Packing lines for snacks and pouched food lift filled film bags off a belt and set them in cartons. The film wrinkles, the bags lie at different heights and slopes, and crumbs lie about. The line builders need a bellows vacuum suction cup for this work, used in groups on a gripper that already has its ejector, valve and vacuum switch.

The cup screws into the gripper's port with the fitter's 17 mm spanner and must seal there without tape or paste. Whatever touches the bag must suit food contact. That area wears first, so an operator must be able to renew it by hand, with a simple pick at most, while the rest stays on the gripper. Film must not be drawn up inside the cup and choke it. Bags are released by venting and a short puff from a 6 bar supply. The hall is damp and wiped down daily.

The maker moulds rubber and plastics and turns small metal fittings. Assembly is by hand at a bench with a small press, and the lathe has no tool for grooves in an end face.

| Target or limit | Value |
|---|---|
| Yearly volume | 50,000 |
| Payload per cup at −40 kPa | 0.5 kg, safety factor 2 |
| Pull at −60 kPa | 15 N |
| Side load at the bag at −60 kPa | 7.5 N |
| Give, free to fully compressed | at least 4 mm |
| Slope of bag at first touch | up to 10° |
| Port | G1/8 female, ISO 228-1, 7 mm of thread, flat face 17 mm across |
| Port face to bag, cup free | at most 33 mm |
| Spacing of cups | 40 mm |
| Mass | at most 12 g |
| Crumbs kept out of the port | 1 mm and over |
| Temperature | 5 to 50 °C |

---

**What the bag asks for**

The payload sets the first number: 0.5 kg × 9.81 × 2 = 9.8 N at −40 kPa. That needs 245 mm² of effective area, a circle of 17.7 mm. I take 18 mm, which gives 10.2 N at −40 kPa and 15.3 N at −60 kPa. The sealing edge has to be much wider, because wrinkled film leaks at the edge first. With cups at 40 mm centres, a 34 mm rim leaves 6 mm between neighbours.

A flat cup would be shortest, but its skirt gives only about 1.4 mm and I need 4. Two folds would give plenty. A second fold of the shape I settle on below adds about 6.5 mm, though, and takes the height from 29.8 to 36.3 mm, past the limit of 33. So it is one fold.

One moulding for the whole soft body would save joints. It would also throw away a good fold with every worn edge, and force one material to be both a soft seal and a springy bellows. I split it: a lip in food-grade silicone of 50 Shore A, and a bellows in TPE of 87 Shore A.

**Metal only where the spanner goes**

The bellows needs something firm to hang on, about 22 mm across. Turned in one piece with the thread, that would start from bar over 22 mm and leave mostly as chips. I keep the metal fitting within 17 mm hexagon bar and hang a moulded TPE support under it. The fitting is 6061-T6, anodised black. At about 1.5 cm³ it weighs 4.1 g; in brass it would weigh nearly 13 g and break the mass limit alone.

Its weakest section is the neck under the thread, 8.3 mm outside and 6.7 inside, or 18.8 mm². Tightening to 3 N m pulls with about 3 / (0.2 × 0.00973) = 1,540 N, which is 82 MPa. If the neck also takes all 3 N m as twist, the two combine to 115 MPa, well under the alloy's yield of roughly 250 MPa. The 15 N of service pull hardly counts.

A loose washer would seal the port, but it gets lost at a change. I put a bought nitrile O-ring, 9.5 × 1.6, in a groove in the seating face. The groove is 1.25 deep, so the ring is squeezed by 22 % when metal meets metal. The lathe can't cut this groove, so it is milled, and its inner wall is 9.9 mm so that the cutter clears the 9.73 mm thread. The ring sits there stretched by 4 % and stays on.

The support snaps over a barb of 10.8 mm on the fitting's spigot. A rib of 10.6 mm presses into the support's 9.8 mm land and seals.

**One snap joint, used twice**

Support to bellows and bellows to lip have the same task: hold, seal, and go together by hand. Glue rules out changing the lip, and a clamp ring adds a piece at each joint. I use an inward bead that snaps over a heel into a groove. The bead opens to 15.8 mm. It widens by 11 % over the heel of 17.5 and settles on a root of 16.4, still stretched by 4 %, which makes the seal. TPE relaxes in the warmth, so friction must not carry the load; a square shoulder 0.55 mm deep does. A shroud hangs round the bead to keep it from tipping out. The groove is 0.3 mm taller than the bead, so the bead clears the heel before it springs in.

Vacuum helps. I expect the lip to let go of a flat plate at about 34 N at −60 kPa. Air pressure on the 16.4 mm circle carries 12.7 N of that, so about 21 N goes through the bellows' bead. I estimate that the bead holds 48 N without friction.

**The fold and its stop**

The fold's wall is 0.6 mm, with a waist of 17 mm and a crest of 24 mm over its rib. It closes by 3.1 mm, until the inside of the waist meets the cleats under the support. The waist is a funnel there, 30° from the axis. An upright bore could slip over the cleats and wedge; the cone stops on them and comes free. Channels between the cleats run up the heel's flank, so air still leaves the crest when the fold is shut.

**Keeping film out and air moving**

Seventeen short cleats under the skirt hold the film off and end before the rim, so they don't break the seal. Above them an acetal retainer closes most of the opening. It has a 6.2 mm eye and five slots, together about 42 mm² inside its sleeve, against 35 mm² in the fitting's bore. The slots still pass air when film covers the eye.

The retainer also locks the lip. Its 20 mm disc lies under the lip's shoulder, and its sleeve stiffens the bellows' foot from inside. A barb with a 35° back lets it out again, at an estimated 17 to 24 N, well before the bellows leaves the support.

Crumbs stop at a bought stainless strainer with 0.5 mm openings, in the spigot. Domed by 3 mm, it has about 66 mm² of cloth; flat it would have 37. The puff pushes it outward with up to 0.6 MPa × 50 mm² = 30 N if it is clogged. Its thin rim, 0.1 mm oversize, should grip with about 100 N.

**Making and fitting**

At 50,000 a year, about 200 a working day, each of the four moulded pieces earns its own steel mould. One ring of steel forms heel and groove together, so no seam crosses a sealing face. The bellows needs two side slides, and its 21.9 mm core must leave through the 15.8 mm bead, a stretch of 39 % for a moment. The retainer's slots lie in the line of draw, and two slides form its barb. The fitting is sawn, turned from both ends, grooved and anodised.

The order is strainer into spigot, ring over thread, then support, bellows, lip and retainer from below. Beads and barbs go on wet. For a lip change the operator levers the retainer out at one of five edge notches, peels the lip off, fits the new one wet and presses the retainer back in. The cup has no cables or hoses; air passes through the thread.

**Check against the brief**

- Payload: to be tested. I calculate 10.2 N against 9.8 N, but the 18 mm circle is only my estimate of the fold's working diameter, and wrinkles will leak. Beyond it the fold is drawn open, but the lip should still hold.
- Pull at −60 kPa: to be tested, 15.3 N on the same estimated circle. If the lip is torn off a flat plate, its bead and the retainer share about 21 N, so that joint needs a test as well.
- Side load: to be tested. On the 18 mm circle alone, grip needs a friction of 0.5 on the film, or 0.7 with 0.5 kg hanging. The foot will also lean: 7.5 N about 10 mm below the stop makes 77 N mm, while vacuum less a 0.5 kg load gives (15.3 − 4.9) × 8.2 = 85 N mm before the fold's spring takes its share. That share is too large: the 10.4 N left is hardly more than the 10.2 N that leaves the fold part open at −40 kPa, so the foot doesn't reach the stop. Several cups on one bag steady each other; a single cup will rock. This stays open: the bellows needs a softer fold that shuts under this load, and the support a wider stop.
- Give: 4.5 mm, of which 3.1 is the fold's gap and 1.4 the skirt's estimated flattening; to be tested. At −40 kPa I expect an unloaded cup to draw up only 3.5 to 3.8 mm.
- Slope: met by geometry at first touch. 10° uses 8.2 × sin 10° = 1.4 mm of the 3.1. A shut fold has no tilt left.
- Port: met. The thread reaches 6 mm into the 7, and the 16 mm seating face lies within the 17 mm flat.
- Height: met, 29.8 mm against 33. Spacing: met. Tilted 10° towards each other, two 34 mm rims take 2 × (17 × cos 10° + 12 × sin 10°) = 37.7 mm of the 40.
- Mass: met on an estimate of 9 g against 12.
- Crumbs: met, 0.5 mm openings against crumbs of 1 mm.
- Food contact: not shown yet. The lip is a food-grade silicone, but its post-cure is missing from the steps and must be added before release. Film can also touch the retainer, and a food grade of acetal has still to be specified for it.
- Film kept out of the cup: to be tested on thin, slack bags.
- Blow-off: to be tested with a clogged strainer.
- Temperature: to be tested. My holding forces are for new pieces at room temperature.
- Damp and wiping: no piece rusts in damp air, but an alkaline cleaner would attack the anodised fitting, so the buyer has to name the cleaner.
- Lip change: to be tested with operators. Dry beads are the weak spot: a dry bellows can reach its stop before the bead is home, so wetting is part of the instruction.
- Yearly volume: the moulds suit it. Any set left in the bellows' bead by the 39 % stretch eats into its 4 % grip, and has to be measured on the first shots.

design.py (build123d, millimetres) builds the pieces and their assembly, and ends with product, the parts list, where each made piece names the folder of its shop programs. Its other words: bodies: what moves as one, the first standing still; joins: how the copies of a body hold; joints: a tree, each at 0 in the pose drawn; holds_by: the pair that keeps a setting, or hand, or load; stops: copies that meet at the end of a range; order: each copy with the way it comes from, and how far; show: about six seconds of the product at work; stands: false if it is held, hung or bolted down; mounted: what a wall, door or bench holds; flexes: a piece that bends as the hinge; part_of: the larger machine; carries: the load of its use; yearly: how many are made in a year; spec: the ratings, loads, sizes and flows of such a product; turn: leaves its place by turning; tools: tool points with their payload.

FILE: design.py
"""Modular bellows suction cup for bags: 34 mm lip, one fold, G1/8 male fitting with mesh filter."""
from math import cos, radians, sin, tan

from build123d import *


# The stack
CUP_H = 24.8  # rim to the top of the support
LIP_H = 6.4  # rim to the shoulder that the lip's bead rests on
BELLOWS_H = 9.9  # from there to the shoulder that the bellows' bead rests on
SUPPORT_H = CUP_H - LIP_H - BELLOWS_H
HEX_TURN = 40  # a corner of the hexagon, from +x
FOLD_STROKE, PIVOT_Z = 3.1, 12.0  # the skirt flattens by 1.4 more: the cup's stroke is 4.5
TILT = 15  # each way
LEAD_IN, EDGE_R = 0.3, 0.2
SNAP_PLAY = 0.1  # lets a barb click in at the end of its tolerance

# Fitting; z = 0 is the underside of the hexagon
THREAD_D, THREAD_PITCH, THREAD_L = 9.728, 0.907, 6.0  # G1/8 male, ISO 228-1; tightened to 3 N m on the seating face
THREAD_END_D, THREAD_CHAMFER = 8.1, 0.6
NECK_D, NECK_L, NECK_ROOT_R = 8.3, 2.1, 0.4
HEX_AF, HEX_CORNER_D, HEX_H = 17.0, 19.0, 5.0  # for a 17 mm spanner
FACE_D, HEX_CHAMFER_ANGLE = 16.0, 30
BORE_D, BORE_CHAMFER = 6.7, 0.5
RING_BORE, RING_CORD = 9.5, 1.6  # O-ring as it is sold; stretched by 4 % on its seat, and squeezed by 22 % when the face seats
RING_SEAT_D, RING_GROOVE_W = 9.9, 2.0  # the groove's cutter has to pass the thread
RING_GROOVE_H = 1.25
PILOT_D, PILOT_L, PILOT_ROOT_R = 12.0, 2.0, 0.4
SHANK_D, SPIGOT_L = 10.0, 8.5
RIB_D, RIB_AT, RIB_LAND, RIB_W = 10.6, 4.0, 0.2, 1.0
BARB_D, BARB_AT, BARB_LAND, BARB_TIP_D = 10.8, 6.5, 0.3, 9.2
MESH_SEAT_D, MESH_SEAT_L = 8.0, 4.0  # bored for the strainer's rim
FITTING_TOP = HEX_H + THREAD_L

# The coupling that support, bellows and lip share; z = 0 is the shoulder that the bead rests on
OPENING_D, BEAD_T, BEAD_H = 15.8, 1.3, 2.5  # the bead is tall, so that it widens over the heel and does not roll
BEAD_MOUTH_D, BEAD_ROUND = 16.8, 0.4
ROOT_D = 16.4  # the bead is stretched by 4 % onto this face, and seals there
OVERTRAVEL = 0.3  # room above the bead, so that it clears the heel and springs in unsqueezed
HEEL_D, HEEL_LAND, PAD_D = 17.5, 0.2, 16.5  # the barb under the groove, and its flat end
RAMP_ANGLE = 20  # lead-in of heel and bead, from the axis
SHROUD_Z, SHROUD_MOUTH_D, SHROUD_TOP_D = 1.0, 19.8, 19.2  # a wall hangs round the bead and keeps it from tipping out
CHANNEL_COUNT, CHANNEL_W, CHANNEL_H = 12, 1.0, 0.3  # part the heel's underside into cleats
BEAD_OUTER_D, GROOVE_H = OPENING_D + 2 * BEAD_T, BEAD_H + OVERTRAVEL
PAD_Z = -HEEL_LAND - (HEEL_D - PAD_D) / 2 / tan(radians(RAMP_ANGLE))

# Support; z = 0 is the shoulder of its heel
SUPPORT_TOP_D, SUPPORT_TAPER = 19.0, 6.5
SUPPORT_EDGE_D, SUPPORT_EDGE_Z, SUPPORT_EDGE_H = 22.0, 0.8, 0.2
FLARE_Z, FLARE_R = 3.1, 4.0
LAND_D = 9.8  # grips the shank and its rib
SUPPORT_BORE_D = 11.0
SEAT_L = PILOT_L + 2 * SNAP_PLAY  # deeper than the pilot, so that the hexagon seats

# Bellows; z = 0 is the shoulder of its heel
WALL = 0.6
CREST_D, CREST_Z, CREST_RIB = 24.0, 7.1, 0.8
CREST_INNER_R = 0.8
SHOULDER_D, SHOULDER_Z, SHOULDER_R = 23.3, 8.2, 0.7
UPPER_SLOPE, LOWER_SLOPE, FOOT_SLOPE = 33, 34, 22
WAIST_R = 0.7
FOOT_D, FOOT_Z = 21.4, 3.0
FOOT_TIP_D = 21.0  # leads the foot into the lip's collar
HUB_D, LEDGE_D, LEDGE_Z = 12.4, 13.4, 0.2
FUNNEL_ANGLE = 30  # from the axis: the cone inside the waist stops on the support's cleats, and does not wedge on them

# Lip; z = 0 is the rim
RIM_D, RIM_T = 34.0, 0.25
SKIRT_SLOPE, SKIRT_BLEND = 32, 2.0
COLLAR_D, COLLAR_TOP, COLLAR_RIM_H = 22.4, 9.2, 0.6
COLLAR_NECK_D, COLLAR_STEP = 22.0, 7.7
COLLAR_GRIP = 0.2  # keeps the collar on the foot when the bead is stretched
LIP_WALL_D, LIP_TAPER, LIP_SHOULDER_R = 23.1, 6, 0.5
MOUTH_D, UNDER_SLOPE = 32.4, 17
LIP_BORE_D = 17.7  # clears the heel
POCKET_D, THROAT_D, THROAT_R = 20.2, 19.7, 1.0  # the retainer's disc clicks in behind the throat
CLEAT_COUNT, CLEAT_W = 17, 1.2
CLEAT_ROOT_D, CLEAT_ROOT_H, CLEAT_END_D, CLEAT_END_H = 22.0, 0.5, 29.6, 0.15

# Retainer; z = 0 is the top of its disc
DISC_D, DISC_T, DISC_DIP, EYE_D = 20.0, 1.2, 20, 6.2
DISC_EDGE_R = 0.5  # leads the disc through the lip's throat
INSIDE_R = 0.3  # a quarter of the wall
SLOT_COUNT, SLOT_W, SLOT_RISE = 5, 1.2, 0.4
NOTCH_D = 3.0  # a nail or a pick goes in here to lever the retainer out
SLEEVE_D, SLEEVE_BORE, SLEEVE_H, SLEEVE_DRAFT = 12.4, 10.0, 4.2, 1.5  # stiffens the hub of the bellows' foot
CATCH_D, CATCH_TIP_D = 13.0, 12.1  # a long lead-in, so that the hub widens and does not roll
CATCH_BACK = 35  # from the axis: it lets go well before the bellows leaves the support

# Mesh filter; z = 0 is the face of the rim that meets the step
MESH_D, MESH_RIM_H = 8.1, 2.0  # as it is sold for an 8 mm bore: the thin rim grips like a cup plug, and holds against blow-off
MESH_RIM_T = 0.2
MESH_DOME_D, MESH_RISE = 6.9, 3.0
MESH_WIRE, MESH_OPENING = 0.2, 0.5


def slope(degrees):
    return tan(radians(degrees))


def half_section(*corners):
    """A half section in the XZ plane through corners (r, z) or (r, z, radius of its rounding)."""
    with BuildSketch(Plane.XZ) as profile:
        with BuildLine():
            FilletPolyline([c[:2] for c in corners], radius=[c[2] if len(c) > 2 else 0 for c in corners], close=True)
        make_face()
    return profile.sketch


def cord(r, z, d):
    """The section of a round ring."""
    with BuildSketch(Plane.XZ) as profile:
        with Locations((r, z)):
            Circle(d / 2)
    return profile.sketch


def groove_corners():
    """The coupling's heel, groove and shroud, from below upward and outward."""
    return [(PAD_D / 2, PAD_Z, EDGE_R), (HEEL_D / 2, -HEEL_LAND), (HEEL_D / 2, 0), (ROOT_D / 2, 0), (ROOT_D / 2, GROOVE_H, LEAD_IN),
            (SHROUD_TOP_D / 2, GROOVE_H, BEAD_ROUND + EDGE_R), (SHROUD_MOUTH_D / 2, SHROUD_Z, EDGE_R)]


def bead_corners(z):
    """The coupling's bead on a shoulder at height z, from its outer top edge inward and down."""
    ramp = (BEAD_MOUTH_D - OPENING_D) / 2 / slope(RAMP_ANGLE)
    return [(BEAD_OUTER_D / 2, z + BEAD_H, BEAD_ROUND), (BEAD_MOUTH_D / 2, z + BEAD_H, EDGE_R), (OPENING_D / 2, z + BEAD_H - ramp), (OPENING_D / 2, z)]


def channels():
    """The channels between the coupling's cleats; they run up the heel's flank, and vent the crest while the fold is shut."""
    floor, past, under = PAD_Z + CHANNEL_H, HEEL_D / 2 + EDGE_R, PAD_Z - CHANNEL_H
    with BuildPart() as grooves:
        channel = extrude(half_section((LAND_D / 2, floor), (PAD_D / 2 - CHANNEL_H, floor), (past, -HEEL_LAND), (past, under), (LAND_D / 2, under)),
                          amount=CHANNEL_W / 2, both=True, mode=Mode.PRIVATE)
        with PolarLocations(0, CHANNEL_COUNT):
            add(channel)
    return grooves.part


def make_fitting():
    corner_z = HEX_H - (HEX_CORNER_D - FACE_D) / 2 * slope(HEX_CHAMFER_ANGLE)
    neck_top, floor, step = HEX_H + NECK_L, HEX_H - RING_GROOVE_H, MESH_SEAT_L - SPIGOT_L
    with BuildPart() as fitting:
        # Hexagon, with round corners and a chamfer down from the seating face
        with BuildSketch():
            RegularPolygon(HEX_AF / 2, 6, major_radius=False)
        extrude(amount=HEX_H)
        revolve(half_section((0, 0), (HEX_CORNER_D / 2, 0), (HEX_CORNER_D / 2, corner_z), (FACE_D / 2, HEX_H), (0, HEX_H)), mode=Mode.INTERSECT)
        # Neck and thread
        revolve(half_section(
            (0, floor), (RING_SEAT_D / 2, floor), (RING_SEAT_D / 2, HEX_H), (NECK_D / 2, HEX_H, NECK_ROOT_R), (NECK_D / 2, neck_top),
            (THREAD_D / 2, neck_top + THREAD_CHAMFER), (THREAD_D / 2, FITTING_TOP - THREAD_CHAMFER), (THREAD_END_D / 2, FITTING_TOP), (0, FITTING_TOP)))
        # Spigot: pilot, sealing rib and barb
        revolve(half_section(
            (0, LEAD_IN), (FACE_D / 2, LEAD_IN), (FACE_D / 2, 0), (PILOT_D / 2, 0, PILOT_ROOT_R),
            (PILOT_D / 2, LEAD_IN - PILOT_L), (PILOT_D / 2 - LEAD_IN, -PILOT_L), (SHANK_D / 2, -PILOT_L),
            (SHANK_D / 2, -RIB_AT), (RIB_D / 2, -RIB_AT), (RIB_D / 2, -RIB_AT - RIB_LAND), (SHANK_D / 2, -RIB_AT - RIB_W),
            (SHANK_D / 2, -BARB_AT), (BARB_D / 2, -BARB_AT), (BARB_D / 2, -BARB_AT - BARB_LAND), (BARB_TIP_D / 2, -SPIGOT_L), (0, -SPIGOT_L)))
        # Groove for the sealing ring
        with BuildSketch(Plane.XY.offset(floor)):
            Circle(RING_SEAT_D / 2 + RING_GROOVE_W)
            Circle(RING_SEAT_D / 2, mode=Mode.SUBTRACT)
        extrude(amount=RING_GROOVE_H, mode=Mode.SUBTRACT)
        # Air bore, and the seat of the mesh
        revolve(half_section(
            (0, FITTING_TOP), (BORE_D / 2 + BORE_CHAMFER, FITTING_TOP), (BORE_D / 2, FITTING_TOP - BORE_CHAMFER), (BORE_D / 2, step),
            (MESH_SEAT_D / 2, step), (MESH_SEAT_D / 2, LEAD_IN - SPIGOT_L), (MESH_SEAT_D / 2 + LEAD_IN, -SPIGOT_L), (0, -SPIGOT_L)), mode=Mode.SUBTRACT)
    return fitting.part


def make_sealing_ring():
    with BuildPart() as ring:
        Torus((RING_BORE + RING_CORD) / 2, RING_CORD / 2)
    return ring.part


def make_mesh_filter():
    outer, inner = MESH_DOME_D / 2, MESH_DOME_D / 2 - MESH_WIRE
    dome_r = (outer ** 2 + MESH_RISE ** 2) / (2 * MESH_RISE)
    pitch = MESH_OPENING + MESH_WIRE
    with BuildPart() as mesh:
        # Dome of wire cloth, bulging against the flow
        with BuildSketch(Plane.XZ):
            with Locations((0, dome_r - MESH_RISE)):
                Circle(dome_r)
                Circle(dome_r - MESH_WIRE, mode=Mode.SUBTRACT)
            Rectangle(outer, MESH_RISE, align=(Align.MIN, Align.MAX), mode=Mode.INTERSECT)
        revolve()
        with BuildSketch():
            across = int(MESH_DOME_D / pitch)
            with GridLocations(pitch, pitch, across, across):
                Rectangle(MESH_OPENING, MESH_OPENING)
            Circle(inner - MESH_WIRE, mode=Mode.INTERSECT)
        extrude(amount=-MESH_RISE, mode=Mode.SUBTRACT)
        # Drawn rim that binds the cloth's edge; its rounded corner leads it into the seat
        revolve(half_section((inner, 0), (MESH_D / 2, 0, LEAD_IN), (MESH_D / 2, -MESH_RIM_H), (MESH_D / 2 - MESH_RIM_T, -MESH_RIM_H),
                             (MESH_D / 2 - MESH_RIM_T, -MESH_RIM_T, LEAD_IN - MESH_RIM_T), (inner, -MESH_RIM_T)))
    return mesh.part


def make_support():
    flare = SUPPORT_TOP_D / 2 + (SUPPORT_H - FLARE_Z) * slope(SUPPORT_TAPER)
    step, catch = SUPPORT_H - SEAT_L, SUPPORT_H - BARB_AT + SNAP_PLAY
    with BuildPart() as support:
        # Flared cone, whose lower edge is the coupling's shroud
        revolve(half_section(
            (0, PAD_Z), *groove_corners(), (SUPPORT_EDGE_D / 2, SUPPORT_EDGE_Z), (SUPPORT_EDGE_D / 2, SUPPORT_EDGE_Z + SUPPORT_EDGE_H),
            (flare, FLARE_Z, FLARE_R), (SUPPORT_TOP_D / 2, SUPPORT_H), (0, SUPPORT_H)))
        # Bore: seat for the pilot, land for the shank, and a shoulder for the barb
        revolve(half_section(
            (0, SUPPORT_H), (PILOT_D / 2 + PILOT_ROOT_R, SUPPORT_H), (PILOT_D / 2, SUPPORT_H - PILOT_ROOT_R), (PILOT_D / 2, step),
            (LAND_D / 2 + LEAD_IN, step), (LAND_D / 2, step - 2 * LEAD_IN), (LAND_D / 2, catch), (SUPPORT_BORE_D / 2, catch), (SUPPORT_BORE_D / 2, PAD_Z),
            (0, PAD_Z)), mode=Mode.SUBTRACT)
        add(channels(), mode=Mode.SUBTRACT)
    return support.part


def bellows_corners():
    """The outside of the bellows from the foot up to the bead, and its inside from the bead down."""
    upper, lower, foot = slope(UPPER_SLOPE), slope(LOWER_SLOPE), slope(FOOT_SLOPE)
    edge, under = SHOULDER_D / 2, CREST_Z - CREST_RIB / 3
    # Outside, the foot's cone and the lower cone meet in the waist; inside, the two cones of the fold meet in the crest
    waist = (FOOT_Z + FOOT_D / 2 * foot - under + edge * lower) / (foot + lower)
    roof, floor = SHOULDER_Z - WALL / cos(radians(UPPER_SLOPE)), under + WALL / cos(radians(LOWER_SLOPE))
    crest, neck = edge + (roof - floor) / (upper + lower), (OPENING_D + HEEL_D - ROOT_D + SNAP_PLAY) / 2
    # The funnel leaves the lower cone on a rounding that keeps the wall even round the waist
    setback = WAIST_R / slope((LOWER_SLOPE + FOOT_SLOPE) / 2) - (WAIST_R + WALL) * slope((90 - FUNNEL_ANGLE - LOWER_SLOPE) / 2)
    throat = waist + setback * cos(radians(LOWER_SLOPE)) - WALL * sin(radians(LOWER_SLOPE))
    throat_z = floor - (edge - throat) * lower
    outside = [(FOOT_TIP_D / 2, SHROUD_Z, EDGE_R), (FOOT_D / 2, FOOT_Z, EDGE_R), (waist, under - (edge - waist) * lower, WAIST_R),
               (edge, under), (edge, SHOULDER_Z, SHOULDER_R), (BEAD_OUTER_D / 2, SHOULDER_Z + (edge - BEAD_OUTER_D / 2) * upper, LEAD_IN)]
    inside = [(neck, BELLOWS_H), (neck, roof + (edge - neck) * upper), (crest, floor - (edge - crest) * lower, CREST_INNER_R),
              (throat, throat_z, WAIST_R + WALL), (LEDGE_D / 2, throat_z - (throat - LEDGE_D / 2) / slope(FUNNEL_ANGLE)),
              (LEDGE_D / 2, LEDGE_Z + (LEDGE_D - HUB_D) / 2 / slope(CATCH_BACK)), (HUB_D / 2, LEDGE_Z), (HUB_D / 2, PAD_Z + LEAD_IN / slope(RAMP_ANGLE)), (HUB_D / 2 + LEAD_IN, PAD_Z)]
    return outside, inside


def make_bellows():
    outside, inside = bellows_corners()
    with BuildPart() as bellows:
        # Foot with the coupling's groove, fold, and the bead at the top
        revolve(half_section(*groove_corners(), *outside, *bead_corners(BELLOWS_H), *inside))
        # Rib round the crest
        revolve(cord((CREST_D - CREST_RIB) / 2, CREST_Z, CREST_RIB))
        add(channels(), mode=Mode.SUBTRACT)
    return bellows.part


def lip_underside(d):
    """Height of the lip's hollow cone at diameter d."""
    return (MOUTH_D - d) / 2 * slope(UNDER_SLOPE)


def make_lip():
    skirt, taper = slope(SKIRT_SLOPE), slope(LIP_TAPER)
    root_z = (RIM_T + (RIM_D - LIP_WALL_D) / 2 * skirt - COLLAR_STEP * taper * skirt) / (1 - taper * skirt)
    web, shoulder = LIP_H + SHROUD_Z - OVERTRAVEL, LIP_H + PAD_Z
    throat_z = shoulder - DISC_T - SNAP_PLAY
    entry = THROAT_D / 2 + (throat_z - lip_underside(THROAT_D)) * slope(RAMP_ANGLE)
    with BuildPart() as lip:
        revolve(half_section(
            # Skirt, wall, and the collar with its rounded rim, which cups the bellows' foot
            (MOUTH_D / 2, 0), (RIM_D / 2, 0), (RIM_D / 2, RIM_T), (LIP_WALL_D / 2 + (COLLAR_STEP - root_z) * taper, root_z, SKIRT_BLEND),
            (LIP_WALL_D / 2, COLLAR_STEP, LIP_SHOULDER_R), (COLLAR_NECK_D / 2, COLLAR_STEP), (COLLAR_D / 2, COLLAR_TOP - COLLAR_RIM_H),
            (COLLAR_D / 2, COLLAR_TOP, LEAD_IN), (FOOT_D / 2 - COLLAR_GRIP, COLLAR_TOP), (FOOT_TIP_D / 2 - COLLAR_GRIP, web, EDGE_R),
            # Web and bead
            (BEAD_OUTER_D / 2, web, LEAD_IN), *bead_corners(LIP_H), (LIP_BORE_D / 2, LIP_H),
            # The shoulder that rests on the retainer, the pocket for its disc, and the throat with its lead-in
            (LIP_BORE_D / 2, shoulder), (POCKET_D / 2, shoulder), (POCKET_D / 2, shoulder - DISC_T + DISC_EDGE_R), (THROAT_D / 2, throat_z, LEAD_IN),
            (entry, lip_underside(2 * entry), THROAT_R)))
        # Cleats: they spread the flow under the film, and end short of the sealing rim
        root, end = lip_underside(CLEAT_ROOT_D), lip_underside(CLEAT_END_D)
        cleat = extrude(half_section(
            (CLEAT_ROOT_D / 2, root + LEAD_IN), (CLEAT_ROOT_D / 2 + LEAD_IN, root - CLEAT_ROOT_H, LEAD_IN),
            (CLEAT_END_D / 2, end - CLEAT_END_H, EDGE_R), (CLEAT_END_D / 2 + LEAD_IN, end + LEAD_IN)), amount=CLEAT_W / 2, both=True, mode=Mode.PRIVATE)
        with PolarLocations(0, CLEAT_COUNT):
            add(cleat)
    return lip.part


def make_retainer():
    bore, catch = SLEEVE_BORE / 2, LEDGE_Z - PAD_Z
    dip, peak = (bore - EYE_D / 2) * slope(DISC_DIP), catch + (CATCH_D - SLEEVE_D) / 2 / slope(CATCH_BACK)
    with BuildPart() as retainer:
        # Dished disc, and the sleeve whose barb snaps over the ledge in the bellows' foot
        revolve(half_section(
            (EYE_D / 2, -dip), (EYE_D / 2, -dip - DISC_T, LEAD_IN), (bore, -DISC_T, INSIDE_R), (DISC_D / 2, -DISC_T, LEAD_IN), (DISC_D / 2, 0, DISC_EDGE_R),
            (SLEEVE_D / 2, 0, INSIDE_R), (SLEEVE_D / 2, catch, INSIDE_R), (CATCH_D / 2, peak, LEAD_IN), (CATCH_TIP_D / 2, SLEEVE_H),
            (bore + SLEEVE_H * slope(SLEEVE_DRAFT), SLEEVE_H), (bore, 0, INSIDE_R)))
        # Slots let air past a film that covers the eye, and end in notches at the edge
        with BuildSketch(Plane.YZ.offset(EYE_D / 2 - SLOT_W)) as slot_section:
            with Locations((0, SLOT_RISE)):
                RectangleRounded(SLOT_W, SLEEVE_H, INSIDE_R, align=(Align.CENTER, Align.MAX))
        slot = extrude(slot_section.sketch, amount=DISC_D / 2, mode=Mode.PRIVATE)
        with PolarLocations(0, SLOT_COUNT):
            add(slot, mode=Mode.SUBTRACT)
        with BuildSketch():
            with PolarLocations(DISC_D / 2, SLOT_COUNT):
                Circle(NOTCH_D / 2)
        extrude(amount=-DISC_T, mode=Mode.SUBTRACT)
    return retainer.part


if __name__ == "__main__":
    assembly = Compound(children=[
        Location((0, 0, CUP_H), (0, 0, HEX_TURN)) * make_fitting(),  # Fitting-1
        Location((0, 0, CUP_H + HEX_H - RING_GROOVE_H + RING_CORD / 2)) * make_sealing_ring(),  # Sealing ring-1
        Location((0, 0, CUP_H - SPIGOT_L + MESH_SEAT_L)) * make_mesh_filter(),  # Mesh filter-1
        Location((0, 0, LIP_H + BELLOWS_H)) * make_support(),  # Support-1
        Location((0, 0, LIP_H)) * make_bellows(),  # Bellows-1
        Location((0, 0, 0)) * make_lip(),  # Lip-1
        Location((0, 0, LIP_H + PAD_Z)) * make_retainer(),  # Retainer-1
    ])

UP, DOWN = [0, 0, 1], [0, 0, -1]
LIME = "#c4f528 plastic"

product = {
    "name": "Bellows suction cup, 34 mm bag lip, G1/8",
    "yearly": 50000,
    "pieces": {
        "Fitting": {"folder": "fitting", "material": "aluminium 6061-T6", "finish": "black anodised",
                    "threads": [{"male": True, "d": THREAD_D, "pitch": THREAD_PITCH, "from": [0, 0, HEX_H + NECK_L], "to": [0, 0, FITTING_TOP]}]},
        "Sealing ring": {"bought": f"ORING {RING_BORE:g}x{RING_CORD:g}", "material": "rubber NBR", "finish": "black rubber"},
        "Mesh filter": {"bought": "domed wire mesh strainer 8 mm with press-in rim, opening 0.5 mm", "material": "stainless steel 304",
                        "finish": "stainless steel", "grams": 0.15},
        "Support": {"folder": "support", "material": "TPE", "finish": LIME},  # 87 Shore A
        "Bellows": {"folder": "bellows", "material": "TPE", "finish": LIME},  # 87 Shore A
        "Lip": {"folder": "lip", "material": "silicone", "finish": "#1f6cc4 rubber"},  # food grade, 50 Shore A; its post-cure is no step here
        "Retainer": {"folder": "retainer", "material": "acetal (POM)", "finish": "white plastic"},
    },
    "bodies": {"head": ["Fitting-1", "Sealing ring-1", "Mesh filter-1", "Support-1"], "foot": ["Bellows-1", "Lip-1", "Retainer-1"]},
    "joins": [["Mesh filter-1", "Fitting-1", "press"], ["Sealing ring-1", "Fitting-1", "press"], ["Support-1", "Fitting-1", "snap"],
              ["Bellows-1", "Support-1", "snap"], ["Lip-1", "Bellows-1", "snap"], ["Retainer-1", "Bellows-1", "snap"], ["Retainer-1", "Lip-1", "snap"]],
    # No drive: vacuum shuts the fold and its own spring opens it. The round fold tilts about every cross axis, and one is listed. The rest of the
    # cup's 4.5 mm stroke is the skirt, which flattens and wraps round the load without moving the foot, and is no joint
    "joints": [{"name": "fold", "type": "turn-slide", "on": "head", "moves": "foot", "at": [0, 0, PIVOT_Z], "axis": UP, "about": [0, 1, 0],
                "range": {"slide": [0, FOLD_STROKE], "turn": [-TILT, TILT]}, "flexes": "Bellows-1", "holds_by": "load"}],
    # The funnel in the waist meets the cleats under the support
    "stops": [{"joint": "fold.slide", "at": FOLD_STROKE, "between": ["Bellows-1", "Support-1"]}],
    # Beads and barbs are wetted with water, here and at a lip change, and pushed straight home
    "order": [
        {"put": ["Fitting-1"]},
        {"put": ["Mesh filter-1"], "from": DOWN, "travel": 8},  # pressed by its rim with a hollow punch, up to the step
        {"put": ["Sealing ring-1"], "from": UP, "travel": 10},
        {"put": ["Support-1"], "from": DOWN, "travel": 18},
        {"put": ["Bellows-1"], "from": DOWN, "travel": 26},  # pushed by its foot: the fold shuts, and the waist drives the bead over the heel
        {"put": ["Lip-1"], "from": DOWN, "travel": 34},  # pushed by the shoulder in its pocket
        {"put": ["Retainer-1"], "from": DOWN, "travel": 50},
    ],
    "show": [
        {"move": {"fold.turn": TILT, "fold.slide": 0.5}, "seconds": 1.2},
        {"move": {"fold.turn": 0, "fold.slide": FOLD_STROKE}, "seconds": 1.2},
        {"move": {"fold.slide": FOLD_STROKE}, "seconds": 0.8},
        {"move": {"fold.turn": -TILT, "fold.slide": 0.5}, "seconds": 1.2},
        {"move": {"fold.turn": 0, "fold.slide": FOLD_STROKE}, "seconds": 0.8},
        {"move": {"fold.slide": 0}, "seconds": 0.8},
    ],
    "tools": [{"on": "Lip-1", "at": [0, 0, 0], "payload_kg": 0.5}],  # at -40 kPa, with a safety factor of two
    "carries": [{"on": ["Lip-1"], "newtons": 15}],  # the pull at -60 kPa
    "stands": False,
    "mounted": ["Fitting-1"],
    "part_of": "vacuum gripper",
    "spec": {
        "size": [RIM_D, RIM_D, CUP_H + FITTING_TOP],
        "grams": 9,
        "mates": [["Fitting-1", "G1/8"]],
        "loads": [{"on": "Lip-1", "newtons": 7.5, "way": [1, 0, 0], "at": [0, 0, 0]}],  # the shear at -60 kPa
        "flows": [
            {"of": "air", "bar": -0.6, "in": [0, 0, 1], "out": [0, 0, LIP_H + BELLOWS_H + PAD_Z], "bore": EYE_D},  # from the lip up to the mesh
            {"of": "air", "bar": -0.6, "in": [0, 0, 1], "out": [0, 0, CUP_H + FITTING_TOP - 1], "bore": MESH_OPENING},  # on through it to the port
        ],
    },
}
